**Circular-seam welding station**

**Who and why**
- A start-up selling to small fabricators needs its first stations in users' shops within months. Changes after the first units must stay cheap.
- Users weld round fittings to plates and shells by hand. Quality varies with the welder.

**Work**
- Fillet seams 20 to 150 mm in diameter, with the torch 45° from vertical.
- Travel speed 250 to 500 mm/min. Thick parts need several passes without stopping the arc.
- Work up to 25 kg. It may reach 450 mm forward of the seam's axis, with its centre of mass 100 mm off that axis.
- Parts 20 to 150 mm tall, the height settled at order.
- First part: a boss with a 42 mm bore and a 48 mm seam, 25 an hour.
- At least 200 mm of powered lift for loading.
- Batch work: a new seam size may take 15 minutes to set.

**Must fit**
- Separate welding source, up to 175 A, with 50 mm² cables.
- ISO 544 spools: 15 kg, 270 mm across, 103 mm wide. Wire 0.8 to 1.2 mm, fed at up to 12 m/min.
- Argon at 2 bar, G1/4 inlet.
- 220 V single phase, 800 W at most without the source.

**Limits**
- Floor space 1.2 m wide by 1.3 m deep while welding, under a 3.1 m beam.
- 400 kg at most, without the source.
- Indoor workshop with spatter and dust.

**Safety**
- One emergency stop ends arc, wire feed and motion.
- People 3 m or more behind the station are shielded from the arc at a 1.7 m eye height. No arc while the shielding is open.
- The operator in front wears a mask.

**Volume and cost**
- 20 a year.
- Build cost under €11,000, without the welding source.

# The design

**What the brief asks of each axis**

- Orbit: 250 mm/min on a 150 seam is 0.53 rpm; 500 mm/min on a 20 seam is 8 rpm.
- Arm: 250 N acts 351 + 100 = 451 mm from its root, 113 N m.
- Several passes mean that the orbit can't have an end stop.

**Design decisions**

1. **The torch turns and the work stands still.** A turntable under a fixed torch would need a rotating joint only for the return current. But work reaching 450 mm forward would hit the column's pad, 375 mm behind the axis, as it turned. So a hollow vertical spindle carries the torch round the work.

2. **Spool and feeder turn with the torch.** A fixed spool would twist the wire once per pass. Mast, feeder and spool therefore stand on a table above the spindle. The full spool and its hub tilt it with 16.1 kg × 9.81 × 0.152 m = 24 N m. A crossed-roller bearing rated at 700 N m takes that in the head's roof, and an Oldham coupling passes only torque between spindle and table.

3. **One column holds both ends of the job.** It is a 200 × 200 × 8 steel tube, which also houses the cables. The work arm is a 100 × 80 × 8 tube; the worst work bends the tube itself by less than 0.02 mm. Rows of threads at 50 mm pitch let the arm be fitted up to 150 mm lower for taller parts, so the seam stays near the same height.

4. **The lift runs on round rods.** Profile rails are stiffer but need long machined seats. Two 30 mm rods sit in bored end plates, which suits the cost aim. Head and spool weigh an estimated 67 kg, or 660 N. The 400 W servo gives 1.27 N m × 2π / 0.005 m × 0.9 = 1,440 N through a 20 × 5 ball screw. The overhang of about 200 N m puts 200 / (2 × 0.171) = 585 N on each bushing, rated at 1,570 N. A brake holds the head, since a ball screw runs back.

5. **The orbit drive has torque to spare.** Taking 1 kg m² for the turning parts, reaching 10 rpm in 0.2 s needs about 5 N m plus seal drag. A 100 W servo, 100:1 reducer and 3:1 belt give 10 rpm. The drive is limited to 20 N m rated and 36 N m peak, which ask 6.7 and 12 N m of a 15 N m reducer. The spindle runs in two 6006 bearings 150 mm apart.

6. **Current, gas and signals each cross on their own joint.** Two 125 A brushes feed a brass stem, against 175 A needed. Gas enters through a swivel with two O-rings. A six-way slip ring serves the feed motor. Laminate coupling halves and the acetal Oldham disc keep welding current out of the bearings.

7. **Seam size is set by hand.** A powered radius would need more channels through the slip ring, for a setting changed once a batch. At 45° the ball joint stands 177 × sin 45° = 125 mm outside the seam. The slides are 110 mm long, so one stage drawn out 170 mm would leave its guide. Two stages of 85 mm each keep 25 mm engaged.

8. **The torch lead stores its own slack.** It coils in the 40 mm bore of torch tube and sleeve, and swings out through a front slot as the slides are drawn out.

9. **The wire is driven above the spindle.** A 30 mm roll at 160 rpm feeds 15 m/min, and 2 N m gives 133 N at its rim. Feed plate, pressure arm and roll hub are laminate, because the wire is live.

10. **The fixture takes heat and return current.** A brass locator sits in a C45 steel fixture. A laminate bush insulates its foot from the earthed arm.

11. **Screens cover the back and sides.** The middle one is fixed to the column. Each wing is a rigid L on friction hinges, with a safety switch that sees it shut. The front stays open for long work.

**Making, at 20 a year**

No made piece needs a casting or moulding tool, so most changes cost only a new cutting program.

- Base, column, arm, screen frames and door stop: S235, sawn or laser-cut, then welded. Column pads and the arm's fixture seat are milled afterwards, because welding distorts them.
- Cabinet, covers and screen sheets: DC01, laser-cut and, where needed, bent.
- Lift plates, head frame and slides: aluminium 6061-T6, mostly milled. Deck, front and motor plate are laser-cut.
- Spindle and shafts: turned C45. Stem and swivel: turned brass.
- Insulating pieces: phenolic laminate, PTFE or acetal, machined except for the swivel's laser-cut torque arm.
- Plates located by two round dowels are drilled and reamed together, since separately made holes would not line up.

**Bought**

- Servos, reducer, gearmotor, ball screw, rods, bushings and bearings.
- Slip ring, brushes, cable chain, touch panel and switchgear.

**Cables**

- Head leads, gas hose and welding cable rise inside the column and cross to the head in a cable chain.
- Hand holes, a split gland and slit clamps let leads be laid with their plugs on.

**Assembly and service**

1. Level the base; bolt on column, screens and cabinet.
2. Fit lift frame, rods, carriage, screw and motor. Draw the rods up before locking them below.
3. Build the head on the bench and hang it on the carriage.
4. Fit chain, slides and torch. Feed the lead up and tighten it before closing the coupling.
5. Fit the head's front before loading the spool, because it props the roof.
6. Centre the fixture from the spindle, then ream the arm's dowel holes.

For service, the liner pulls out upward. The split coupling opens to reach the lead and change the belt.

**Check against the brief**

- Seams 20 to 150 mm: met for reach. **The 45° lean is missed above 90 mm**; it falls to 32° at 150 mm. That size takes 75 + 125 = 200 mm of reach, so, with 10 mm to spare, each stage must travel 105 mm, on slides 20 mm longer; room for the longer lead and clearance to the lift have to be worked out. Parts with another bore need their own locator.
- Travel speed: met, up to 628 mm/min on a 20 seam. Repeated passes: met, the orbit is endless.
- 25 kg work: met for the arm, whose tube is stressed by only 2 MPa; clamping work off its centre has to be worked out with each locator. Forward reach: met, the front is open. Part height: met by the arm's settings, which reach 150 mm down where the parts differ by 130 mm.
- 25 parts an hour, and seams more even than by hand: to be tested, as is the locator's heating at that rate.
- Lift: met, 220 mm, of which 201 mm are above the first part's welding height. Change-over in 15 minutes: to be tested.
- Source: the sockets take its 50 mm² cables, and the brushes are rated at 250 A together; the torch lead's heating at 175 A is to be tested. Spool: met, a 50.2 mm hub. Wire: 15 m/min met; feeding each size to be tested.
- Gas: G1/4 met; sealing at 2 bar to be tested.
- Power: met. Lift 73 W, orbit 21 W and the 24 V supply 240 W make 334 W of the 800 W, before losses in drives and supply.
- Floor space: met, 1.03 × 1.14 m with screens shut, and 1.29 m deep with work that reaches 450 mm forward. Height: met, 2.77 m with the head up.
- Mass: estimated 335 kg, which leaves 65 kg for platform and longer slides; to be weighed.
- Emergency stop and screen interlock: provided in the circuit, to be tested.
- Shielding: met. Beside a flat middle sheet the arc would shine through a 6 mm slit at each wing, so the sheet's edges are bent 40 mm inward. A ray that clears such a lip and the wing can slant by 8.5° at most; the arc's rays arrive at 17° or more, even from a 150 mm seam, so no direct light gets through. Height is met: the sheets end 315 mm above the seam, and past the far corner they cover a 1.7 m eye from 2.5 m.
- Cost: not costed; station and platform must be priced against the €11,000 before release. Hand-set slides, round rods and tool-free processes serve it.
- First stations within months: no tools to wait for, but suppliers' delivery times are still to be asked.

Weak spots:

- The spool's axis is 2.42 m up at its lowest, so loading needs a platform. A railed one, 1 m high, comes with the station: it brings the axis to 1.42 m, and the spool is set on it and the main switch turned off before anyone climbs.
- The torch can reach the fixture and has no breakaway mount. The drive's 150 N trip must be proved. Turning, the torch can catch a hand with 36 N m / 0.135 m = 267 N at its ball joint on a 20 mm seam, and with more nearer the axis, so a lower torque limit for the orbit has to be worked out. The nozzle can also come down on a hand, so lowering must run only under a two-hand control; the place of its buttons and the safety circuit that frees the lift have to be worked out. The model that follows has neither the platform, this control nor the longer slides; all three must be provided before its release.
- At full radius and lowest slide height the lead has only a few millimetres to spare, to be tried on the first unit.
- Open cabinet vents would let dust in, so filter mats cover them from inside the door. The drives' cooling is to be tested with them. The lift's bushings are sealed, but its ball screw stands bare to dust and spatter; it needs wipers or a bellows, not yet in the model.
- A spare dowelled plate must be reamed with its partner.

design.py (build123d, millimetres) builds the pieces and their assembly, and ends with product, the parts list, where each made piece names the folder of its shop programs. Its other words: bodies: what moves as one, the first standing still; joins: how the copies of a body hold; joints: a tree, each at 0 in the pose drawn; after: joints that move first; holds_by: the pair that keeps a setting, or hand, or load; stops: copies that meet at the end of a range; loops: pins that close a linkage; couples: gears, screws, belts and cables; followers: pushed along until they touch; springs: their two ends; cables: drawn only; order: each copy with the way it comes from, and how far; show: about six seconds of the product at work; carries: the load of its use; yearly: how many are made in a year; spec: the ratings, loads, sizes and flows of such a product; drives: what moves each axis; tools: tool points with their payload; unit: two parts of one bought reducer or screw; tolerances: datums, sizes and fits that matter, by piece. Part 1 of 6:

FILE: design.py
"""Single-column circular-seam welding station: a lifting head whose hollow spindle carries torch, feeder and spool round a fixed workpiece."""

from math import atan2, cos, degrees, radians, sin, sqrt, tan, tanh

from build123d import *

# The spindle axis is x = y = 0. Names that end in _Z are heights above the floor.

# ---------------------------------------------------------------- metric threads and screws
PITCH = {3: 0.5, 4: 0.7, 5: 0.8, 6: 1, 8: 1.25, 10: 1.5, 12: 1.75, 20: 2.5}
CLEARANCE = {3: 3.4, 4: 4.5, 5: 5.5, 6: 6.6, 8: 9, 10: 11, 12: 13.5}
CAP_HEAD = {3: 5.5, 4: 7, 5: 8.5, 6: 10, 8: 13, 10: 16, 12: 18}
COUNTERBORE = {3: 6.5, 4: 8, 5: 10, 6: 11, 8: 15}
HEX_KEY = {3: 2.5, 4: 3, 5: 4, 6: 5, 8: 6, 10: 8, 12: 10}
LEAD_IN, KNURL = 0.5, 0.08
EDGE_BREAK = 0.25  # cut edges that a hand meets are chamfered, or the piece is tumbled
SHEET, BEND_R = 1.5, 1.5


def corners(a, b, centre=(0, 0)):
    """The four corners of an a x b rectangle."""
    return [(centre[0] + i * a / 2, centre[1] + j * b / 2) for j in (-1, 1) for i in (-1, 1)]


def pairs(x, *others):
    """Points at -x and +x, for each of the other coordinates."""
    return [(side * x, other) for other in others for side in (-1, 1)]


def bolt_circle(d, start=45, count=4):
    return [(d / 2 * cos(radians(start + k * 360 / count)), d / 2 * sin(radians(start + k * 360 / count))) for k in range(count)]


def shifted(points, du, dv):
    return [(u + du, v + dv) for u, v in points]


# ---------------------------------------------------------------- base and column
BASE, BASE_T, BASE_Y, BASE_Z = 750, 15, 275, 125
FOOT_PITCH, FOOT_D, FOOT_PAD_H = 600, 140, 16
POST, UNDERFRAME_W, UNDERFRAME_H, BASE_WALL, BASE_R = 60, 40, 50, 5, 7.5
SHOE, SHOE_T = 84, 12
UNDERFRAME_Z = BASE_Z - UNDERFRAME_H
FLANGE, FLANGE_T, FLANGE_Z = 300, 20, BASE_Z + BASE_T
FLANGE_BOLTS = [(x, y) for y in (-128, 0, 128) for x in (-128, 0, 128) if x or y]
COLUMN, COLUMN_WALL, COLUMN_R, COLUMN_H, COLUMN_Y = 200, 8, 16, 1530, 490
COLUMN_Z = FLANGE_Z + FLANGE_T
COLUMN_FRONT, COLUMN_BACK = COLUMN_Y - COLUMN / 2, COLUMN_Y + COLUMN / 2
CAP_T, CAP_Z = 10, COLUMN_Z + COLUMN_H
COLUMN_TOP_Z = CAP_Z + CAP_T
CAP_GLAND, MOTOR_LEADS = (0, 422), [(-7, 6), (7, 7)]  # split gland; x and diameter of the lift motor's leads
PAD_T = 15
PAD_Y = COLUMN_FRONT - PAD_T
CABLE_WAYS, CABLE_WAY_D = pairs(40, 720), 50  # from the cabinet into the column
HAND_HOLES, HAND_HOLE_D = [(COLUMN_Y, 720), (COLUMN_Y, 1570)], 92  # in the right side, at the cable ways and at the lift switches
HAND_COVER_BOLTS = corners(HAND_HOLE_D, HAND_HOLE_D)
HAND_SCREWS = [hole for at in HAND_HOLES for hole in shifted(HAND_COVER_BOLTS, *at)]

# ---------------------------------------------------------------- work arm and fixture
ARM_Z, ARM_W, ARM_H, ARM_WALL, ARM_R, ARM_END = 650, 100, 80, 8, 12, -150
ARM_PAD_H, ARM_STEP, ARM_BOLT_X = 470, 50, 72
ARM_PLATE_H, ARM_PLATE_T, ARM_CAP_T = 150, 20, 5
ARM_SHIM_T = 4  # chosen from 3 to 5, to bring the fixture under the spindle
ARM_ROOT = PAD_Y - ARM_SHIM_T - ARM_PLATE_T
ARM_BOLTS, ARM_DOWELS = pairs(ARM_BOLT_X, -ARM_STEP, ARM_STEP), pairs(ARM_BOLT_X, ARM_STEP / 2)
RETURN_WAY = (0, -18)  # for the work return cable
ARM_SEAT, ARM_SEAT_L = 1, 144  # the fixture's seat is milled into the welded arm
FIXTURE_BUSH_D, FIXTURE_BUSH_T = 134, 2  # keeps the work return off the earthed frame
FIXTURE_Z, FIXTURE_D, FIXTURE_H, FIXTURE_STEPS = ARM_Z + ARM_H / 2 - ARM_SEAT + FIXTURE_BUSH_T, 138, 81, (16, 30)
REGISTER, FIXTURE_BOLTS = 40, bolt_circle(70)  # register 40 H7 with four M6
FIXTURE_RECESS, SCREW_BUSH_L, SCREW_BUSH_T = 10, 20, 2
LOCATOR_FLAT, LOCATOR_SCREW = 13, -15
LOCATOR_Z, LOCATOR_D, LOCATOR_T, LOCATOR_SHANK, LOCATOR_SHANK_L = FIXTURE_Z + FIXTURE_H, 68, 20, 28, 30
WORK_D, WORK_BORE, WORK_H, SEAM_D = 56, 42, 20, 48
WORK_TOP_Z, WORK_WASHER_D, WORK_WASHER_T = LOCATOR_Z + LOCATOR_T + WORK_H, 47, 6
PILOT_LAND, PILOT_TAPER, PILOT_ANGLE = 4, 12, 15  # the land is too short for the work to wedge on it

# ---------------------------------------------------------------- lift; plan sizes are from the ball screw
LIFT_Y, LIFT_DOWN, LIFT_UP, SCREW_LEAD = 280, 160, 60, 5  # travel and lead
LIFT_PAD_Z, LIFT_PAD_H = 1295, 390
LIFT_BACK, LIFT_FRONT, LIFT_BACK_T, RISER_W = PAD_Y - LIFT_Y, -30, 20, 100
LOWER_PLATE_Z, LOWER_PLATE_T = 1290, 20
UPPER_PLATE_Z, UPPER_PLATE_T = 1775, 25
LIFT_BACK_Z = LOWER_PLATE_Z + LOWER_PLATE_T
LIFT_BOLTS, PAD_DOWELS = pairs(66, 1340, 1660), [(0, 1350), (0, 1660)]
LIFT_EDGE = LIFT_BACK - LIFT_BACK_T / 2
LOWER_BOLTS, UPPER_BOLTS, END_DOWELS = pairs(80, LIFT_EDGE), pairs(36, LIFT_EDGE), pairs(16, LIFT_EDGE)
ROD_D, RODS, ROD_SEAT, ROD_FOOT, ROD_SCREW = 30, pairs(60, 0), 4, 16, 12
TAIL_Z, TAIL_HOUSING_H, TAIL_BOLTS, GREASE_H, GREASE_ANGLE = 1155, 93, bolt_circle(50), 62, -45
TAIL_BEARING_Z, TAIL_FLOAT = LIFT_BACK_Z + TAIL_HOUSING_H - 12, 1.5
BUFFER_H = 13
UPPER_TOP_Z, STOOL_NIP = UPPER_PLATE_Z + UPPER_PLATE_T, 0.5
STOOL_Z, STOOL_H = UPPER_TOP_Z + STOOL_NIP, 65  # stool, thrust bearings and coupling
THRUST_BEARING_Z = STOOL_Z - 14
LIFT_COUPLING_Z, HUB_SCREWS = THRUST_BEARING_Z + 33, [(10.5, 5.5), (10.5, 28.5)]
LIFT_MOTOR_Z, LIFT_MOTOR_BOLTS = STOOL_Z + STOOL_H, bolt_circle(70)  # servo flange 60, pilot 50, shaft 14
BLOCK_Z, BLOCK_W, BLOCK_H, BLOCK_Y = 1485, 190, 215, (-35, 30)
BALL_NUT_Z, CHANNEL_W, CHANNEL_R = 1590, 64, 8  # the block reaches down on both sides of the tail housing
BUSHING_D, BUSHING_L = 45, 64  # LMK30; the head's 200 N m put 585 N on each of the four, of 1570 rated
BUSHING_BOLTS = [hole for rod in RODS for hole in shifted(bolt_circle(60), *rod)]
BALL_NUT_BOLTS = bolt_circle(45, 60, 2) + bolt_circle(45, 120, 2)  # SFI2005 flange
BLOCK_BOLTS = pairs(85, 1525, 1660)
SADDLE_Z, SADDLE_H, SADDLE_T = 1495, 195, 25
HANGER_BOLTS, HANGER_DOWELS = pairs(112, 1580, 1672), pairs(50, 1600)
SWITCH_X, FLAG_Z, SWITCH_LEAD = 27, 1602, 7.5  # the flag's rim trips a limit switch 1 beyond the stroke
LIFT_SWITCHES = [(SWITCH_X, FLAG_Z + travel) for travel in (-LIFT_DOWN - SWITCH_LEAD, LIFT_UP - 30, LIFT_UP + SWITCH_LEAD)]  # lower limit, home, upper limit

# ---------------------------------------------------------------- cable chain
CHAIN_X, CHAIN_Y, CHAIN_Z, CHAIN_R = -69, 325, 1912, 90  # middle of its bow
CHAIN_W, CHAIN_H, CHAIN_PIN, CHAIN_ANGLE = 46, 26, 8, 30
CHAIN_PITCH = 2 * CHAIN_R * sin(radians(CHAIN_ANGLE / 2))
HEAD_LINKS, BOW_LINKS, COLUMN_LINKS = 2, 6, 4
CHAIN_PINS = [*[(CHAIN_Y - CHAIN_R, CHAIN_Z - k * CHAIN_PITCH) for k in range(HEAD_LINKS, 0, -1)],
              *[(CHAIN_Y - CHAIN_R * cos(radians(k * CHAIN_ANGLE)), CHAIN_Z + CHAIN_R * sin(radians(k * CHAIN_ANGLE))) for k in range(BOW_LINKS + 1)],
              *[(CHAIN_Y + CHAIN_R, CHAIN_Z - k * CHAIN_PITCH) for k in range(1, COLUMN_LINKS + 1)]]
CHAIN_FOOT_H = CHAIN_PINS[-1][1] - COLUMN_TOP_Z
CHAIN_FOOT_BOLTS, CHAIN_HANGER_BOLTS = pairs(12, 24), pairs(31, -26)
# A cable's lane is its x, how far it lies outside the chain's middle line, and its diameter
LANES = (-80.5, 0, 14), (-69, -5, 6), (-70, 5, 5), (-63, 5, 6), (-55, 5, 6), (-58, -4, 9), (-65.5, 0, 4), (-75, 8, 3)
WELD_LANE, GAS_LANE, FEED_LANE, POWER_LANE, ENCODER_LANE, PANEL_LANE, EARTH_LANE, SPEED_LANE = LANES

# ---------------------------------------------------------------- head
HEAD_W, HEAD_H, HEAD_FRONT, HEAD_BACK, HEAD_Z = 250, 400, -80, 220, 1515
FLOOR_T, ROOF_T, BACK_T, FRONT_T, CHEEK_T, DECK_T = 20, 15, 15, 8, 12, 12  # frame plates
FRAME_W, FRAME_FRONT, FRAME_BACK = HEAD_W - 2 * SHEET, HEAD_FRONT + FRONT_T, HEAD_BACK - BACK_T
FRAME_Z, DECK_Z, ROOF_Z = HEAD_Z + FLOOR_T, 1655, 1898
DECK_TOP_Z, ROOF_TOP_Z = DECK_Z + DECK_T, ROOF_Z + ROOF_T
CHEEK_X, DECK_FRONT = 94, -58
BACK_EDGE = HEAD_BACK - BACK_T / 2
BACK_BOLTS = [*pairs(75, BACK_EDGE), (0, BACK_EDGE)]
BACK_DOWELS = pairs(105, BACK_EDGE)  # put the roof's bearing over the floor's
CHEEK_BOLT_Y, CHEEK_BOLT_Z = (-30, 165), (1555, 1635)
FRONT_BOLTS = pairs(112, HEAD_Z + FLOOR_T / 2, ROOF_Z + ROOF_T / 2)
COVER_SIDE_Z, COVER_TOP_X, COVER_TOP_Y = (1545, 1615), 114, (-35, 180)
HEAD_WINDOW_Z = (1700, 1776)  # cable entry
PANEL_Z, PANEL_H, PANEL_DEPTH, LID_T = 1766, 240, 76.5, 2
PANEL_POSTS = corners(228, 206)
LID_Y = HEAD_FRONT - PANEL_DEPTH - LID_T
SCREEN_Z, BUTTONS, BUTTON_HOLE = 1792, pairs(40, 1680), 22.5  # IEC 60947 buttons of 22
SCREEN_W, SCREEN_H = 192, 138  # cut-out of a 7 inch touch panel
SCREEN_CLIPS = [Rot(0, 0, a) * Pos(x, SCREEN_H / 2 - 0.2) for a in (0, 180) for x in (-62, 62)]
PANEL_WAY, PANEL_WAY_D = (-82, 1730), 30  # for the leads
KNOB_BOX_Z, KNOB_BOX_W, KNOB_BOX_H, KNOB_BOX_DEPTH = 1569, 200, 104, 40
KNOB_BOX_POSTS = corners(146, 50)
KNOBS, TOGGLE = pairs(45, 4), (0, -31)
DIAL_R, TICK_L, TICK_W, TICK_ANGLES = 30, 7, 0.5, range(-45, 226, 9)
DIAL_T = 2
DIAL_Y = HEAD_FRONT - KNOB_BOX_DEPTH - DIAL_T
STRIP_X, STRIP_Z, STRIP_BOLTS = -20, 1832, pairs(86, 0)  # terminal strip

# ---------------------------------------------------------------- spindle and orbit drive, inside the head
HOUSING_Z, COLLAR_Z, COLLAR_D, NOSE_D, BARREL_D = 1412, 1456, 128, 84, 80
HOUSING_BOLTS, HOUSING_MOUTH = bolt_circle(106), 56
SPINDLE_Z, SPINDLE_TOP_Z, SPINDLE_BORE, SPINDLE_NOSE_BORE = 1405, 1681, 16, 18
SPINDLE_BEARING_Z = (1455, 1605)  # 6006: 30 x 55 x 13
HOUSING_TOP_Z = SPINDLE_BEARING_Z[1] + 13
PULLEY_Z, BELT_W, BELT_PITCH = 1628, 15, 5  # HTD 450-5M
WHEEL_TEETH, PINION_TEETH, REDUCER_RATIO, ORBIT_MOTOR_Y = 60, 20, 100, 120.8
KEY_Z, KEY_L, KEY_W, KEY_X = 1645, 22, 8, 11
SPACER_D, SPACER_BORE = 35, 31
MOTOR_PLATE_T, MOTOR_PLATE_BOLTS, REDUCER_BOLTS = 8, corners(88, 44), bolt_circle(52)
REDUCER_Z, REDUCER_H, INPUT_SCREW = DECK_TOP_Z + MOTOR_PLATE_T, 95, 80
INDEX_AT, DECK_SLOT_W = (37, -16), 58
STUB_D, STUB_L = 25, 24  # the shaft ends in the insulating couplings
DOG_FLOOR, DOG_W, DOG_L = 9.5, 6.2, 8  # their seats for the set screws
COUPLING_D, COUPLING_H, COUPLING_GAP, COUPLING_SCREWS = 52, 55, 1, (12, 43)
SHELL_SCREW_X, SHELL_SEAT, NOTCH_L, NOTCH_W = 18.5, -8, 20, COUNTERBORE[4]
SHELL_NOTCHES = [(SHELL_SCREW_X + (NOTCH_L - NOTCH_W) / 2, z) for z in COUPLING_SCREWS]
COUPLING_Z = (1660, 1786)  # a split laminate coupling below the stem, an Oldham coupling above
OLDHAM_HUB, OLDHAM_TONGUE, OLDHAM_PLAY = 19, (12, 7), 1  # end play, so that roof and spindle don't bear on each other
STEM_TOP_Z = COUPLING_Z[1] + OLDHAM_HUB
RING_Z, RING_D, RING_H, JOURNAL_D = COUPLING_Z[0] + COUPLING_H, 56, 36, 28
INSULATOR_H, BUS_T, INSULATORS = 40, 3, corners(120, 38)
BUS_Z = DECK_TOP_Z + INSULATOR_H
HOLDER_X, HOLDER_W, HOLDER_H = (30, 90), 50, 40
BRUSH, BRUSH_CHAMFER, BRUSH_FLOOR = 25, 1.5, 82  # IEC 60136 brush
BRUSH_RELIEFS, BRUSH_RELIEF_D = corners(BRUSH - 6, BRUSH - 6), 9
BRUSH_Z = BUS_Z + BUS_T + HOLDER_H / 2
BRUSH_SPRING = dict(wire=1.4, outer=18, active_coils=6, free_length=39, fitted_length=24)
LUG_AT, HEAD_EARTH = (WELD_LANE[0], 100), (EARTH_LANE[0], 150)
TORQUE_POST, TORQUE_POST_H, TORQUE_ARM_T, TORQUE_SCREWS = (0, 58), 75, 3, bolt_circle(64, 20, 2)
SWIVEL_D, SWIVEL_H = 74, 33.8
SWIVEL_TOP_Z = BUS_Z + BUS_T + TORQUE_POST_H
GAS_Z, SEAL_SPACING = SWIVEL_TOP_Z - SWIVEL_H / 2, 22
UPPER_SHAFT_Z, UPPER_SHAFT_BORE = COUPLING_Z[1] + COUPLING_H + OLDHAM_PLAY - OLDHAM_HUB, 10
SLIP_RING_Z, SLIP_RING_D, SLIP_RING_TAB = 1844, 78, (56, 0)
LEAD_SLOT_Z, LEAD_SLOT_X, LEAD_SLOT_W = 1887, 7, 8  # way of the feed motor's lead through the top bearing
TOP_BEARING_BORE, TOP_BEARING_D, TOP_BEARING_H = 35, 95, 15  # crossed rollers: they bear 700 N m of tilt, and the full spool gives 24
TOP_BEARING_Z, ROOF_BORE = ROOF_TOP_Z - 2, 70
TOP_BEARING_BOLTS, TABLE_BOLTS = bolt_circle(83, 22.5, 8), bolt_circle(45, 22.5, 8)

# ---------------------------------------------------------------- radial slide and torch
TUBE_D, TUBE_WALL, TUBE_BORE, TUBE_Z, TUBE_TOP_Z = 50, 6, 40, 1218, 1445
TUBE_SEAT = TUBE_D + 0.1
SLOT_W, SLOT_TOP_Z, TUBE_SCREW_Z = 20, 1372, 1428
HEIGHT_TRAVEL, HEIGHT_SCREW_Z, KEYWAY_W, KEYWAY_Y = 70, 1230, 8.2, 23  # keyway in the tube's back
SLIDE_W, SLIDE_Y, SLIDE_Z, SLIDE_H, MIDDLE_H, CARRIER_H = 84, (-72, 38), 1217, 26, 18, 24  # SLIDE_Z is the upper sliding face
RADIUS_TRAVEL, FORK_W, SLIDE_CLAMP = 85, 18, (-33, -60)  # two stages reach 170: the torch leans 45 degrees on seams up to 90 across, 32 on 150
REACH_CLAMP = (-SLIDE_CLAMP[0], SLIDE_CLAMP[1] + RADIUS_TRAVEL)
CLAMP_SLOT, CLAMP_SLOT_W, CLAMP_RECESS_W, CLAMP_WEB = (SLIDE_CLAMP[0], SLIDE_CLAMP[1] + RADIUS_TRAVEL / 2), 6.4, 13, 14
REACH_SLOT = (REACH_CLAMP[0], CLAMP_SLOT[1])
DOVETAIL_W, DOVETAIL_H, DOVETAIL_ANGLE = 48, 6, 60
MALE_DOVETAIL = (DOVETAIL_W - 0.2, DOVETAIL_H - 0.5)
MIDDLE_Z = SLIDE_Z - MIDDLE_H
CARRIER_Z = MIDDLE_Z - CARRIER_H
SLEEVE_Z, SLEEVE_BORE, SLEEVE_SEAT_H, SLEEVE_SCREW_Z, SLEEVE_FLAT = 1047, TUBE_BORE, 15, 1183, 24
TORCH_LEAD_D, MIDDLE_WAY, CARRIER_MOUTH = 13, (36, 44), 46  # tube, slide and sleeve make one room for the lead's slack
SLACK_Z, SLACK_PITCH, SLACK_FRONT_Z = (1070, 1450), 117, 1320  # the coil's ends, its pitch, and where it lies behind the slot
SLACK_RUN_IN, SLACK_RUN_IN_ANGLE = 44, 45  # at each end it winds in to the axis
BALL_Z, BALL_R, NECK_D, NECK_BORE, TORCH_TILT = 1020, 25, 22, 15.5, 45
NECK_TOP_Z, NECK_SCREW_Z, NECK_FLAT = 1082, 1066, 10.2
TORCH_NUT_D, TORCH_NUT_SPAN, TORCH_THREAD = 60, (-56, 7.5), 55  # from here on, heights are from the ball's centre
SOCKET_COLLAR, SOCKET_BORE, SOCKET_SCREW, UNION_TOP = (-70, -58), 36, -64, -33
SPANNER, NUT_FLATS = 55, (-24, -8)  # flats on nut and socket
NOZZLE_D, NOZZLE_SPAN, NOZZLE_BUSH_SPAN, NOZZLE_SCREW, TIP_SEAT = 64, (-164, -72), (-103, -50), -80, -136
BUSH_SEAT, BUSH_GROOVES, CIRCLIP_GROOVE = 24 + KNURL, (40.6, 32), 22.9  # the ends of nozzle screw and socket screw stand in the bush's grooves
TIP_L, STICK_OUT = 26, 15

# ---------------------------------------------------------------- turntable, mast, feeder and spool
TABLE_Z, TABLE_D, TABLE_T = 1938, 210, 12
MOTOR_LEAD = (78, -9)  # comes up through the table under the feed motor
MAST_Z, MAST_H, MAST_X, MAST_Y = TABLE_Z + TABLE_T, 475, (-12, 58), (35, 55)
MAST_SCREWS = corners(29, 140, (28, 2209))  # seat for a wire straightener
CRANK_T = 10
SPOOL_Y, SPOOL_Z, SPOOL_X, HUB_FLANGE_T = -135, 2578, 19, 12
FRICTION_X = SPOOL_X - HUB_FLANGE_T - 2
SPOOL_D, SPOOL_W, SPOOL_BORE, COIL_D, DRIVE_PIN_R = 270, 103, 52, 226, 44.5
HUB_D = 50.2  # ISO 544 spools have bores of 50.5 to 53
DRIVE_PIN_M = 5  # its head of 8.5 enters the driving hole of ISO 544, 10 to 11 across at 44.5 +-0.5
AXLE_X, AXLE_BOLTS = MAST_X[0], corners(34, 34)
DRAG_SPRING = dict(wire=2.5, outer=29, active_coils=4, free_length=35, fitted_length=25)
DRAG_SPRING_X = 98  # drag brake inside the hub
DRAG_END_X, DRAG_TAKE_UP = DRAG_SPRING_X + DRAG_SPRING["fitted_length"], 7  # the drag nut sets the spring from 45 to 90 N
WIRE_D, ROLL_D, ROLL_Z = 1, 30, 1975  # rolls and pressure arm
ROLL_Y, GROOVE_ANGLE, IDLER_Y = ROLL_D / 2 + 0.1, 40, -10
NIPPLE_Z, NIPPLE_HEXAGON, NIPPLE_L = RING_Z - STUB_L, 6, 26
LINER_D, LINER_Z, LINER_GUIDE_Z = 3.8, (NIPPLE_Z - NIPPLE_L, ROLL_Z - 10), (STEM_TOP_Z + 3, ROLL_Z - 17)
ROLL_X, ROLL_BORE, FINE_GROOVE = (-7.5, 2.5), 20, (0.5, 0.35)  # turned over, the roll drives 0.6 wire in its fine groove
ROLL_KEY, ROLL_KEY_L, ROLL_KEY_FLOOR = 4, 8, 7.5
ROLL_KEYWAY_W, ROLL_KEYWAY_R = ROLL_KEY + 0.06, ROLL_KEY_FLOOR + ROLL_KEY + 0.3  # DIN 6885, sliding fit D10
ROLL_HUB_X, ROLL_HUB_BORE, ROLL_SCREW_X, ROLL_BEARING_X = (-7.2, 5.5), 10, 11, (15, 26.5)  # two 6801: 570 N on the nearer one, of 1920 rated
ARM_PIVOT, PIVOT_D, PIVOT_L, ARM_SWING = (-24, ROLL_Z - 11), 8, 11.2, 24
PIVOT_SPIGOT_L = 5  # keeps the pivot at its distance from the roll
FEED_PLATE_X, FEED_PLATE_Y, FEED_PLATE_H = (15, 34), (-33, MAST_Y[0]), 104
FEED_LUG_X, FEED_LUG_Y, FEED_LUG_Z, FEED_FLOOR, FEED_WALL, FEED_CORNER = -12, -7, (2000, 2024), 5, 3, 6
FEED_MOTOR_BOLTS, FEEDER_BOLTS, GUIDE_SCREW_Z = bolt_circle(28), [(26, 2003), (26, 2046)], 2014
PRESSURE_X, PRESSURE_Z, PRESSURE_Y, PRESSURE_FORK_W = 9, 2038, -23, 5.4
STUD_PIVOT, STUD_L, STUD_SWING, STUD_SLEEVE_D = (12, PRESSURE_Z), 65, 45, 5
FORK_FLOOR = PRESSURE_Z - STUD_SLEEVE_D / 2 - ARM_PIVOT[1]
CUP_T, CUP_TRAVEL, CUP_RAMP = 1.5, (-5, 4), 7  # swung out, the spring stays caged between the cup on its sleeve and the nut
ROLL_SPRING = dict(wire=1.1, outer=8, active_coils=8, free_length=24, fitted_length=18)

# ---------------------------------------------------------------- screens; a wing's sizes are from its hinge
GUARD_Z, GUARD_H, BAR, BAR_WALL, BAR_R = 865, 510, 20, 2, 3
MIDDLE_W, MIDDLE_LIP, HINGE_X, HINGE_Y = 512, 40, 272, COLUMN_BACK + BAR / 2  # the lips hide the arc from the slits at the hinges
WING_W, WING_L, WING_SWING, BRACE_LEG = 242, 590, 90, 200
HINGE_WASHER_T, HINGE_BORE, LUG_T, STOP_R, STOP_PIN_D = 3, 8.2, 5, 60, 10  # friction pivots and stops
SLEEVE_D = 12  # sleeves keep the bolts from crushing the tubes
DISC_SPRINGS_H = 4.8  # 6 when free: 1600 N on each friction washer, and 14 N at the wing's edge move it
SCREEN_SWITCH = (52, -33)  # looks up at the gusset of the shut wing
WING_H = GUARD_H - 2 * HINGE_WASHER_T
CABINET_BOLTS = corners(120, GUARD_H - BAR, (0, GUARD_Z))

# ---------------------------------------------------------------- cabinet, inside
CABINET_W, CABINET_H, CABINET_DEPTH, CABINET_RIM = 500, 610, 210, 18
CABINET_Y, CABINET_Z = COLUMN_BACK + BAR + SHEET, GUARD_Z - CABINET_H / 2
DOOR_Y, DOOR_T = CABINET_Y + CABINET_DEPTH, 2
DOOR_VENTS = [(x, z + 12 * k) for x in (-110, 0, 110) for z in (-250, 200) for k in range(5)]
VENT_FILTERS, VENT_FILTER_W, VENT_FILTER_H, VENT_FILTER_T = [(0, -226), (0, 224)], 320, 70, 10  # one mat behind each row of vents
DOOR_STOP_L, DOOR_STOP_T, DOOR_STOP_H = 60, 6, 40
DOOR_AXIS, DOOR_HINGE_Z, DOOR_SWING, LATCH_AT = (-CABINET_W / 2, DOOR_Y + DOOR_T + 5), (GUARD_Z - 220, GUARD_Z + 220), 120, (212, GUARD_Z)
CHASSIS_W, CHASSIS_H, CHASSIS_T, CHASSIS_Z, CHASSIS_GAP = 456, 370, 4, 965, 12
CHASSIS_Y = CABINET_Y + CHASSIS_GAP + CHASSIS_T
CHASSIS_BOLTS = corners(430, 346, (0, CHASSIS_Z))
RAIL_Z, RAIL_L = 1075, 440  # IEC 60715 top-hat rail 35 x 7.5
RAIL_BOLTS = [*pairs(200, RAIL_Z), (0, RAIL_Z)]
MODULES = {"Terminal blocks": (-187, 62, 55), "PLC": (-89, 130, 80), "Safety relay": (0, 45, 115), "Power supply": (47.5, 40, 115),
           "Contactor": (95, 45, 90), "Breaker": (142, 36, 75), "Isolator": (190, 45, 70)}  # x, width, depth
DRIVES, DRIVE_BOLTS = [(90, 900), (20, 900)], [(0, -87), (0, 87)]  # lift, orbit
FILTER_AT, FILTER_BOLTS = (170, 920), [(0, -52), (0, 52)]
VALVE_AT, VALVE_BOLTS = (-140, 815), pairs(24, 0)
BOARD_AT, BOARD_W, BOARD_H, BOARD_T, BOARD_GAP = (-85, 930), 120, 90, 1.6, 6
BOARD_HOLES, BOARD_HOLE_D = corners(BOARD_W - 10, BOARD_H - 10), 3.2
BOARD_PLUGS = {"J1": (-38, 38), "J2": (-25, -38), "J3": (30, 38), "J4": (40, -38), "J5": (5, -38)}  # supply, feed motor, PLC, gas valve, encoder
COLUMN_EARTH, CHASSIS_EARTH, SHELL_EARTH, DOOR_EARTH = (60, 460), (165, 810), (210, 640), (-210, 720)  # each on bare metal
RING_LUG_T, RING_LUG_L = 1, 18
G_QUARTER = (13.157, 1.337)  # ISO 228 G1/4
WELD_SOCKETS, GAS_INLET, CABINET_GLANDS = [(-49, 745), (-31, 690)], (-140, 760), [(190, 760), (-200, 760), (COLUMN_EARTH[0], 690), *pairs(120, 690)]


# ================================================================ modelling helpers
SIDES = {"+X": (1, 0, 0), "-X": (-1, 0, 0), "+Y": (0, 1, 0), "-Y": (0, -1, 0), "+Z": (0, 0, 1), "-Z": (0, 0, -1)}
RISING = (Align.CENTER, Align.CENTER, Align.MIN)
SINKING = (Align.CENTER, Align.CENTER, Align.MAX)
CUT = Mode.SUBTRACT


def on(side, level, points=((0, 0),)):
    """Seats on the face that looks toward side at that level; points give the two other coordinates in the order x, y, z."""
    k = "XYZ".index(side[1])
    return [Plane((*p[:k], level, *p[k:]), (0, 1, 0) if k == 0 else (1, 0, 0), SIDES[side]).location for p in points]


def both_sides(x, z, y=0):
    return on("-X", -x, [(y, z)]) + on("+X", x, [(y, z)])


def span(size, middle=0):
    return (middle - size / 2, middle + size / 2)


def block(x, y, z, mode=Mode.ADD):
    """A box between two values on each axis."""
    with Locations((sum(x) / 2, sum(y) / 2, sum(z) / 2)):
        Box(*(abs(b - a) for a, b in (x, y, z)), mode=mode)


def boss(seats, d, height):
    with Locations(*seats):
        Cylinder(d / 2, height, align=RISING)


def pad(seats, w, h, r, height, mode=Mode.ADD):
    """A rounded rectangle raised from each seat, or sunk by a negative height; r = h / 2 makes a slot."""
    with BuildSketch(*seats) as outline:
        if r < min(w, h) / 2:
            RectangleRounded(w, h, r)
        else:
            SlotOverall(max(w, h), min(w, h), rotation=0 if w > h else 90)
    extrude(outline.sketch, height, mode=mode)


def hexagon(seats, across_flats, height, mode=Mode.ADD):
    with BuildSketch(*seats) as outline:
        RegularPolygon(across_flats / 2, 6, major_radius=False)
    extrude(outline.sketch, height, mode=mode)


def prism(plane, points, height, mode=Mode.ADD):
    """An outline of (u, v) or (u, v, corner radius), extruded from a plane."""
    with BuildSketch(plane) as outline:
        Polygon(*[p[:2] for p in points], align=None)
        for u, v, radius in (p for p in points if len(p) == 3):
            fillet(outline.vertices().sort_by_distance((u, v, 0))[0], radius)
    extrude(outline.sketch, height, dir=plane.z_dir, mode=mode)


def turned(points, mode=Mode.ADD):
    """A half section of (diameter, z) or (diameter, z, chamfer), revolved about z."""
    with BuildSketch(Plane.XZ) as half:
        Polygon(*[(p[0] / 2, p[1]) for p in points], align=None)
        for d, z, size in (p for p in points if len(p) == 3):
            chamfer(half.vertices().sort_by_distance((d / 2, z, 0))[0], size)
    revolve(half.sketch, Axis.Z, mode=mode)


def groove(d, floor, width, z):
    """The points of a groove in a half section that runs upward."""
    low, high = span(width, z)
    return [(d, low), (floor, low), (floor, high), (d, high)]


def box_tube(seats, w, h, wall, r, length):
    pad(seats, w, h, r, length)
    pad(seats, w - 2 * wall, h - 2 * wall, r - wall, length, CUT)


def drilled(seats, d, depth):
    with Locations(*seats):
        Cylinder(d / 2, depth, align=SINKING, mode=CUT)


def bored(seats, d, depth):
    """A fitting bore with its lead-in."""
    drilled(seats, d, depth)
    with Locations(*seats):
        Cone(d / 2, d / 2 + LEAD_IN, LEAD_IN, align=SINKING, mode=CUT)


def tapped(seats, m, depth):
    """A blind thread, drilled three pitches deeper."""
    drilled(seats, m, depth)
    drilled(seats, round(m - PITCH[m], 1), depth + 3 * PITCH[m])


def reamed(seats, d, depth):
    """A blind H7 hole, with the drill's point beyond it."""
    r = d / 2 - 0.1
    drilled(seats, d, depth)
    drilled(seats, 2 * r, depth + 0.5)
    with Locations(*[seat * Pos(0, 0, -depth - 0.5) for seat in seats]):
        Cone(0, r, r / tan(radians(59)), align=SINKING, mode=CUT)


def counterbored(seats, m, depth):
    """The hole for a sunk ISO 4762 screw, whose head bears m + 1 down."""
    drilled(seats, CLEARANCE[m], depth)
    drilled(seats, COUNTERBORE[m], m + 1)


def folded(plane, outside, length):
    """Sheet folded at right angles inside a line of points that turns left, extruded from a plane."""
    ways = [(Vector(b) - Vector(a)).normalized() for a, b in zip(outside, outside[1:])]
    lefts = [Vector(-w.Y, w.X) * SHEET for w in ways]
    inside = [tuple(Vector(p) + a + b)[:2] for p, a, b in zip(outside, [Vector(), *lefts], [*lefts, Vector()])]
    prism(plane, [outside[0], *[(*p, BEND_R + SHEET) for p in outside[1:-1]], outside[-1],
                  inside[-1], *[(*p, BEND_R) for p in inside[-2:0:-1]], inside[0]], length)


def tray(w, h, depth):
    """A sheet box that lies on z = 0, open upward, with relieved corners."""
    relief = BEND_R + SHEET + 1
    for plane, across, along in ((Plane.XZ, w, h), (Plane.YZ, h, w)):
        section = [(-across / 2, depth), (-across / 2, 0), (across / 2, 0), (across / 2, depth)]
        folded(plane.offset(relief - along / 2), section, along - 2 * relief)
    for side in (-1, 1):
        block(span(SHEET, side * (w - SHEET) / 2), span(h - 2 * SHEET - 0.4), (relief, depth))
        block(span(w - 2 * SHEET - 0.4), span(SHEET, side * (h - SHEET) / 2), (relief, depth))


def dovetail_widths(width, depth):
    """Half the width at its neck and at its tip; width holds at DOVETAIL_H down."""
    lean = 1 / tan(radians(DOVETAIL_ANGLE))
    return width / 2 - DOVETAIL_H * lean, width / 2 - (DOVETAIL_H - depth) * lean


def dovetail(width, depth, mode, z=0, end=SLIDE_Y[1]):
    """A dovetail of the slide, hanging from z, from its front as far as y = end."""
    neck, tip = dovetail_widths(width, depth)
    prism(Plane.XZ.offset(-end), [(-neck, z), (-tip, z - depth), (tip, z - depth), (neck, z)], end - SLIDE_Y[0], mode)


def fork(height):
    """The way of the torch lead through a layer of the slide."""
    pad(on("+Z", -DOVETAIL_H, [(0, SLIDE_Y[0])]), FORK_W, FORK_W - 2 * SLIDE_Y[0], FORK_W / 2, height + DOVETAIL_H, CUT)


def flats(across, z):
    """Two flats for a spanner, which look toward -x and +x."""
    for side in (-1, 1):
        block((side * across / 2, side * 50), span(100), z, CUT)


def dog_seats(z, axis="Y"):
    """Two seats that take the ends of a coupling's set screws, and so its torque."""
    pad(on(f"-{axis}", -DOG_FLOOR, [(0, z)]) + on(f"+{axis}", DOG_FLOOR, [(0, z)]), DOG_W, DOG_L, DOG_W / 2, STUB_D / 2, CUT)


# ================================================================ base, column, arm
def make_base_plate():
    with BuildPart() as p:
        pad(on("+Z", 0), BASE, BASE, 5, BASE_T)
        drilled(on("+Z", BASE_T, shifted(FLANGE_BOLTS, 0, COLUMN_Y - BASE_Y)), 12, BASE_T)  # M12
    return p.part


def make_underframe_tube():
    with BuildPart() as p:
        box_tube(on("+Y", -(FOOT_PITCH - POST) / 2), UNDERFRAME_W, UNDERFRAME_H, BASE_WALL, BASE_R, FOOT_PITCH - POST)
        drilled(on("-Z", -UNDERFRAME_H / 2), 4.5, 5)  # vent
    return p.part


def make_corner_post():
    with BuildPart() as p:
        box_tube(on("+Z", 0), POST, POST, BASE_WALL, BASE_R, UNDERFRAME_H)
    return p.part


def make_foot_shoe():
    with BuildPart() as p:
        pad(on("+Z", 0), SHOE, SHOE, 6, SHOE_T)
        drilled(on("+Z", SHOE_T), 20, SHOE_T)  # M20
    return p.part


def make_column_flange():
    with BuildPart() as p:
        pad(on("+Z", 0), FLANGE, FLANGE, 5, FLANGE_T)
        drilled(on("+Z", FLANGE_T, FLANGE_BOLTS), CLEARANCE[12], FLANGE_T)
        drilled(on("+Z", FLANGE_T), 150, FLANGE_T)  # drains the column when it is washed for coating
    return p.part


def make_column():
    with BuildPart() as p:
        box_tube(on("+Z", 0), COLUMN, COLUMN, COLUMN_WALL, COLUMN_R, COLUMN_H)
        drilled(on("+Y", COLUMN / 2, shifted(CABINET_BOLTS, 0, -COLUMN_Z)), 8, COLUMN_WALL)  # M8
        drilled(on("+Y", COLUMN / 2, shifted([COLUMN_EARTH], 0, -COLUMN_Z)), 5, COLUMN_WALL)  # M5 earth screw under the cabinet
        drilled(on("+Y", COLUMN / 2, shifted(CABLE_WAYS, 0, -COLUMN_Z)), CABLE_WAY_D, COLUMN_WALL)
        drilled(on("-Y", -COLUMN / 2, shifted([RETURN_WAY], 0, ARM_Z - COLUMN_Z)), 24, COLUMN_WALL)
        drilled(on("-Y", -COLUMN / 2, shifted(LIFT_SWITCHES, 0, -COLUMN_Z)), 14, COLUMN_WALL)
        drilled(on("+X", COLUMN / 2, shifted(HAND_HOLES, -COLUMN_Y, -COLUMN_Z)), HAND_HOLE_D, COLUMN_WALL)
        drilled(on("+X", COLUMN / 2, shifted(HAND_SCREWS, -COLUMN_Y, -COLUMN_Z)), 5, COLUMN_WALL)  # M5
    return p.part


def make_hand_cover():
    with BuildPart() as p:
        pad(on("+Z", 0), HAND_HOLE_D + 20, HAND_HOLE_D + 20, 8, SHEET)
        drilled(on("-Z", 0, HAND_COVER_BOLTS), 6, SHEET)
    return p.part


def make_column_cap():
    chain = (CHAIN_X, CHAIN_Y + CHAIN_R - COLUMN_Y)
    with BuildPart() as p:
        pad(on("+Z", 0), COLUMN, COLUMN, COLUMN_R, CAP_T)
        pad(on("+Z", 0, [chain]), CHAIN_W - 8, CHAIN_H - 4, 2, CAP_T, CUT)
        drilled(on("+Z", CAP_T, shifted(CHAIN_FOOT_BOLTS, *chain)), 5, CAP_T)  # M5
        drilled(on("+Z", CAP_T, shifted([CAP_GLAND], 0, -COLUMN_Y)), 32, CAP_T)  # M32 x 1.5
    return p.part


def make_arm_pad():
    """Faced on the welded column. The rows of threads allow other heights of the arm; dowel holes and cable way are cut at the height ordered."""
    with BuildPart() as p:
        block(span(COLUMN), (0, PAD_T), span(ARM_PAD_H))
        drilled(on("-Y", 0, pairs(ARM_BOLT_X, *[k * ARM_STEP for k in range(-4, 5)])), 12, PAD_T)  # M12
        drilled(on("-Y", 0, ARM_DOWELS), 8, PAD_T)  # H7
        drilled(on("-Y", 0, [RETURN_WAY]), 24, PAD_T)
    return p.part


def make_lift_pad():
    """Faced on the welded column, in one plane with the arm pad."""
    with BuildPart() as p:
        block(span(COLUMN), (0, PAD_T), (0, LIFT_PAD_H))
        drilled(on("-Y", 0, shifted(PAD_DOWELS, 0, -LIFT_PAD_Z)), 8, PAD_T)  # H7
        drilled(on("-Y", 0, shifted(LIFT_BOLTS, 0, -LIFT_PAD_Z)), 10, PAD_T)  # M10
        drilled(on("-Y", 0, shifted(LIFT_SWITCHES, 0, -LIFT_PAD_Z)), 14, PAD_T)
    return p.part


def arm_flange(thickness, dowel_hole):
    block(span(COLUMN), (0, thickness), span(ARM_PLATE_H))
    drilled(on("-Y", 0, ARM_BOLTS), CLEARANCE[12], thickness)
    drilled(on("-Y", 0, ARM_DOWELS), dowel_hole, thickness)
    drilled(on("-Y", 0, [RETURN_WAY]), 30, thickness)


def make_arm_plate():
    with BuildPart() as p:
        arm_flange(ARM_PLATE_T, 8)  # H7
    return p.part


def make_arm_shim():
    with BuildPart() as p:
        arm_flange(ARM_SHIM_T, CLEARANCE[8])
    return p.part


def make_arm_tube():
    with BuildPart() as p:
        box_tube(on("+Y", ARM_END), ARM_W, ARM_H, ARM_WALL, ARM_R, ARM_ROOT - ARM_END)
        block(span(ARM_W), span(ARM_SEAT_L), (ARM_H / 2 - ARM_SEAT, ARM_H / 2), CUT)
        bored(on("+Z", ARM_H / 2 - ARM_SEAT), REGISTER, ARM_WALL)
        drilled(on("+Z", ARM_H / 2, FIXTURE_BOLTS), 6, ARM_WALL)  # M6
    return p.part


def make_arm_cap():
    with BuildPart() as p:
        pad(on("-Y", 0), ARM_W, ARM_H, ARM_R, ARM_CAP_T)
    return p.part


def make_fixture():
    """Takes the weld's heat and current from the locator, on bare faces. The return cable screws into its foot, which stays cool enough for it."""
    (foot, step), floor = FIXTURE_STEPS, FIXTURE_H - LOCATOR_SHANK_L - 1
    with BuildPart() as p:
        turned([(0, FIXTURE_RECESS), (REGISTER, FIXTURE_RECESS), (REGISTER, 0, LEAD_IN), (FIXTURE_D, 0, 1), (FIXTURE_D, foot, 2), (92, foot), (92, step, 2), (45, step),
                (45, FIXTURE_H, 1), (LOCATOR_SHANK, FIXTURE_H, LEAD_IN), (LOCATOR_SHANK, floor), (0, floor)])
        tapped(on("-Z", FIXTURE_RECESS), 10, 18)
        drilled(on("+Z", step, FIXTURE_BOLTS), CLEARANCE[8], step)
        drilled(on("+Z", step, FIXTURE_BOLTS), COUNTERBORE[8], step - SCREW_BUSH_L)
        drilled(on("-Y", -22.5, [(0, FIXTURE_H + LOCATOR_SCREW)]), 8, 14)  # M8
    return p.part


def make_fixture_bush():
    """Of laminate; its spigots centre the fixture in the arm's register, and the lower one lines the return cable's way. z = 0 is the fixture's underside."""
    spigot, seat, low = REGISTER - 0.04, -FIXTURE_BUSH_T, -FIXTURE_BUSH_T - ARM_WALL
    with BuildPart() as p:
        turned([(24, low, 1), (spigot, low, LEAD_IN), (spigot, seat), (FIXTURE_BUSH_D, seat), (FIXTURE_BUSH_D, 0), (spigot, 0), (spigot, 5, LEAD_IN), (24, 5)])
        drilled(on("+Z", 0, FIXTURE_BOLTS), CLEARANCE[8], FIXTURE_BUSH_T)
    return p.part


def make_locator():
    """Centres the work and takes its current; the locator screw bears on its flat, and presses the shank against the fixture's bore."""
    shank, pilot, top = LOCATOR_SHANK - 0.04, WORK_BORE - 0.2, LOCATOR_T + PILOT_LAND + PILOT_TAPER
    with BuildPart() as p:
        turned([(0, -LOCATOR_SHANK_L), (shank, -LOCATOR_SHANK_L, 1), (shank, 0), (LOCATOR_D, 0, 2), (LOCATOR_D, LOCATOR_T, 1), (pilot, LOCATOR_T),
                (pilot, LOCATOR_T + PILOT_LAND), (pilot - 2 * PILOT_TAPER * tan(radians(PILOT_ANGLE)), top), (0, top)])
        block(span(LOCATOR_SHANK), (-LOCATOR_SHANK, -LOCATOR_FLAT), span(10, LOCATOR_SCREW), CUT)
        tapped(on("+Z", top), 8, 18)
    return p.part


def make_work_washer():
    """A slotted washer: it slides out under the slackened clamp screw, and the work lifts off over the screw's head."""
    with BuildPart() as p:
        boss(on("+Z", 0), WORK_WASHER_D, WORK_WASHER_T)
        pad(on("+Z", 0, [(0, -WORK_WASHER_D / 2)]), CLEARANCE[8], WORK_WASHER_D + CLEARANCE[8], CLEARANCE[8] / 2, WORK_WASHER_T, CUT)
    return p.part


def make_work_boss():
    """The corner between boss and flange is the seam to be welded."""
    with BuildPart() as p:
        turned([(WORK_BORE, 0, 1), (WORK_D, 0, 1), (WORK_D, WORK_H / 2), (SEAM_D, WORK_H / 2), (SEAM_D, WORK_H), (WORK_BORE, WORK_H)])
    return p.part


# ================================================================ lift
def make_lift_back():
    shoulder, top, face = COLUMN_TOP_Z - LIFT_BACK_Z, UPPER_PLATE_Z - LIFT_BACK_Z, LIFT_BACK - LIFT_BACK_T
    with BuildPart() as p:
        prism(Plane.XZ.offset(-LIFT_BACK), [(0, 0), (COLUMN / 2, 0), (COLUMN / 2, shoulder, 3), (RISER_W / 2, shoulder, 12), (RISER_W / 2, top), (0, top)], LIFT_BACK_T)
        mirror(about=Plane.YZ)
        drilled(on("-Y", face, shifted(LIFT_BOLTS, 0, -LIFT_BACK_Z)), CLEARANCE[10], LIFT_BACK_T)
        drilled(on("-Y", face, shifted(PAD_DOWELS, 0, -LIFT_BACK_Z)), 8, LIFT_BACK_T)  # H7
        drilled(on("-Y", face, shifted(LIFT_SWITCHES, 0, -LIFT_BACK_Z)), 12, LIFT_BACK_T)  # M12 x 1
        tapped(on("-Z", 0, LOWER_BOLTS) + on("+Z", top, UPPER_BOLTS), 8, 18)
        reamed(on("-Z", 0, END_DOWELS) + on("+Z", top, END_DOWELS), 6, 14)
    return p.part

def make_lower_plate():
    top = LOWER_PLATE_T
    with BuildPart() as p:
        pad(on("+Z", 0, [(0, (LIFT_BACK + LIFT_FRONT) / 2)]), COLUMN, LIFT_BACK - LIFT_FRONT, 3, top)
        bored(on("+Z", top, RODS), ROD_D, ROD_FOOT + 1)
        drilled(both_sides(COLUMN / 2, ROD_SCREW), 8, COLUMN / 2 - RODS[1][0])  # M8
        bored(on("+Z", top), 36, top)
        counterbored(on("-Z", 0, LOWER_BOLTS), 8, top)
        counterbored(on("-Z", 0, TAIL_BOLTS), 5, top)
        drilled(on("+Z", top, END_DOWELS), 6, top)  # H7
    return p.part


def make_upper_plate():
    top = UPPER_PLATE_T
    with BuildPart() as p:
        prism(Plane.XY, [(0, LIFT_FRONT), (34, LIFT_FRONT, 12), (82, LIFT_FRONT + 8, 12), (82, 14, 12), (RISER_W / 2, LIFT_BACK, 3), (0, LIFT_BACK)], top)
        mirror(about=Plane.YZ)
        bored(on("-Z", 0, RODS), ROD_D, ROD_SEAT)
        bored(on("+Z", top), 32, UPPER_TOP_Z - THRUST_BEARING_Z)  # two 7002, H7
        drilled(on("+Z", top), 27, top)
        counterbored(on("+Z", top, RODS + UPPER_BOLTS), 8, top)
        tapped(on("+Z", top, LIFT_MOTOR_BOLTS), 5, 12)
        drilled(on("+Z", top, END_DOWELS), 6, top)  # H7
    return p.part


GREASE_SEAT = Rot(0, 0, GREASE_ANGLE) * on("+X", 25, [(0, GREASE_H)])[0]


def make_tail_housing():
    """The screw's floating end: the bearing slides in its seat."""
    floor = TAIL_BEARING_Z - TAIL_FLOAT - LIFT_BACK_Z
    with BuildPart() as p:
        turned([(27, -4), (35.96, -4, LEAD_IN), (35.96, 0), (60, 0, 1), (60, 50, 2), (50, 50), (50, TAIL_HOUSING_H, 1),
                (32.02, TAIL_HOUSING_H, LEAD_IN), (32.02, floor), (27, floor)])  # 6002, G7
        tapped(on("-Z", 0, TAIL_BOLTS), 5, 14)
        drilled([GREASE_SEAT], 6, 14)  # M6 for the grease nipple
    return p.part


def make_motor_stool():
    """Stands on the outer rings of the thrust bearings, clear of the plate, so that its screws clamp them; it houses the coupling."""
    with BuildPart() as p:
        Box(60, 60, STOOL_H, align=RISING)
        bored(on("+Z", STOOL_H), 50, 4)
        drilled(on("+Z", STOOL_H), 42, STOOL_H - 14)
        drilled(on("+Z", STOOL_H), 28, STOOL_H)
        bored(on("-Z", 0), 32, 4)
        drilled(on("+Z", STOOL_H, LIFT_MOTOR_BOLTS), CLEARANCE[5], STOOL_H)
        drilled(on("+X", 30, shifted(HUB_SCREWS, 0, LIFT_COUPLING_Z - STOOL_Z)), 10, 20)  # for the coupling's screws
    return p.part


def make_carriage_block():
    """The ball nut has play in its hole, and is screwed tight where the screw puts it."""
    nut = BALL_NUT_Z - BLOCK_Z
    with BuildPart() as p:
        block(span(BLOCK_W), BLOCK_Y, (0, BLOCK_H))
        pad(on("+Y", BLOCK_Y[0]), CHANNEL_W, 2 * nut, CHANNEL_R, BLOCK_Y[1] - BLOCK_Y[0], CUT)
        bored(on("-Z", 0, RODS) + on("+Z", BLOCK_H, RODS), BUSHING_D, BUSHING_L - 8)  # H7
        drilled(on("-Z", 0, RODS), ROD_D + 4.5, BLOCK_H)
        drilled(on("+Z", BLOCK_H), 34.5, BLOCK_H)
        tapped(on("-Z", 0, BUSHING_BOLTS) + on("+Z", BLOCK_H, BUSHING_BOLTS), 6, 16)
        tapped(on("-Z", nut, BALL_NUT_BOLTS), 5, 14)
        tapped(on("-Y", BLOCK_Y[0], shifted(BLOCK_BOLTS, 0, -BLOCK_Z)), 8, 17)
        tapped(on("+Y", BLOCK_Y[1], [(SWITCH_X, FLAG_Z - BLOCK_Z)]), 8, 17)
    return p.part


def make_saddle():
    with BuildPart() as p:
        pad(on("+Y", 0, [(0, SADDLE_H / 2)]), HEAD_W, SADDLE_H, 3, SADDLE_T)
        counterbored(on("-Y", 0, shifted(BLOCK_BOLTS, 0, -SADDLE_Z)), 8, SADDLE_T)
        drilled(on("-Y", 0, shifted(HANGER_BOLTS, 0, -SADDLE_Z)), CLEARANCE[8], SADDLE_T)
        drilled(on("-Y", 0, shifted(HANGER_DOWELS, 0, -SADDLE_Z)), 10, SADDLE_T)  # H7
    return p.part


# ================================================================ head frame and covers
def make_head_floor():
    with BuildPart() as p:
        block(span(FRAME_W), (FRAME_FRONT, HEAD_BACK), (0, FLOOR_T))
        bored(on("-Z", 0), BARREL_D, FLOOR_T)
        drilled(on("-Z", 0, HOUSING_BOLTS), CLEARANCE[6], FLOOR_T)
        drilled(on("-Z", 0, BACK_DOWELS), 6, FLOOR_T)  # H7
        counterbored(on("-Z", 0, BACK_BOLTS + pairs(CHEEK_X, *CHEEK_BOLT_Y)), 6, FLOOR_T)
        tapped(on("-Y", FRAME_FRONT, shifted(FRONT_BOLTS[:2], 0, -HEAD_Z)), 5, 11)
    return p.part


def make_head_back():
    height, hanger = ROOF_Z - FRAME_Z, shifted(CHAIN_HANGER_BOLTS, CHAIN_X, CHAIN_PINS[0][1])
    with BuildPart() as p:
        block(span(FRAME_W), span(BACK_T), (0, height))
        pad(on("+Y", -BACK_T / 2, [(CHAIN_X, sum(HEAD_WINDOW_Z) / 2 - FRAME_Z)]), CHAIN_W + 4, HEAD_WINDOW_Z[1] - HEAD_WINDOW_Z[0], 8, BACK_T, CUT)
        counterbored(on("+Y", BACK_T / 2, shifted(pairs(CHEEK_X, *CHEEK_BOLT_Z), 0, -FRAME_Z)), 6, BACK_T)
        drilled(on("+Y", BACK_T / 2, shifted(HANGER_BOLTS, 0, -FRAME_Z)), 8, BACK_T)  # M8
        drilled(on("+Y", BACK_T / 2, shifted(HANGER_DOWELS, 0, -FRAME_Z)), 10, BACK_T)  # H7
        drilled(on("+Y", BACK_T / 2, shifted(hanger, 0, -FRAME_Z)), 5, BACK_T)  # M5
        edge, dowels = shifted(BACK_BOLTS, 0, -BACK_EDGE), shifted(BACK_DOWELS, 0, -BACK_EDGE)
        tapped(on("-Z", 0, edge) + on("+Z", height, edge), 6, 15)
        reamed(on("-Z", 0, dowels) + on("+Z", height, dowels), 6, 14)
        covers = [(0, z - FRAME_Z) for z in COVER_SIDE_Z]
        tapped(on("-X", -FRAME_W / 2, covers) + on("+X", FRAME_W / 2, covers), 4, 11)
    return p.part


def make_cheek():
    height, edge = DECK_Z - FRAME_Z, [(0, y) for y in CHEEK_BOLT_Y]
    with BuildPart() as p:
        block(span(CHEEK_T), (DECK_FRONT, FRAME_BACK), (0, height))
        pad(on("+X", -CHEEK_T / 2, [(sum(CHEEK_BOLT_Y) / 2, height / 2)]), 130, 64, 20, CHEEK_T, CUT)  # hand hole to the belt
        tapped(on("-Z", 0, edge) + on("+Z", height, edge) + on("+Y", FRAME_BACK, [(0, z - FRAME_Z) for z in CHEEK_BOLT_Z]), 6, 15)
    return p.part


def make_deck():
    """Coupling shells and belt come out through the slot."""
    with BuildPart() as p:
        pad(on("+Z", 0, [(0, (DECK_FRONT + FRAME_BACK - 5) / 2)]), 2 * CHEEK_X + 20, FRAME_BACK - 5 - DECK_FRONT, 5, DECK_T)
        pad(on("+Z", 0, [(0, DECK_FRONT)]), DECK_SLOT_W, DECK_SLOT_W - 2 * DECK_FRONT, DECK_SLOT_W / 2, DECK_T, CUT)
        drilled(on("+Z", DECK_T, [(0, ORBIT_MOTOR_Y)]), 72, DECK_T)
        drilled(on("+Z", DECK_T, pairs(CHEEK_X, *CHEEK_BOLT_Y)), CLEARANCE[6], DECK_T)
        drilled(on("+Z", DECK_T, INSULATORS + shifted(MOTOR_PLATE_BOLTS, 0, ORBIT_MOTOR_Y)), 6, DECK_T)  # M6
        drilled(on("+Z", DECK_T, [INDEX_AT]), 8, DECK_T)  # M8 x 1
        drilled(on("+Z", DECK_T, [HEAD_EARTH]), 5, DECK_T)  # M5, left bare for the earth lug
    return p.part


def make_motor_plate():
    """Its slots tension the belt."""
    with BuildPart() as p:
        pad(on("+Z", 0), 112, 76, 6, MOTOR_PLATE_T)
        drilled(on("+Z", MOTOR_PLATE_T), 40.3, MOTOR_PLATE_T)
        drilled(on("+Z", MOTOR_PLATE_T, REDUCER_BOLTS), CLEARANCE[5], MOTOR_PLATE_T)
        pad(on("+Z", 0, MOTOR_PLATE_BOLTS), CLEARANCE[6], 13, CLEARANCE[6] / 2, MOTOR_PLATE_T, CUT)
    return p.part
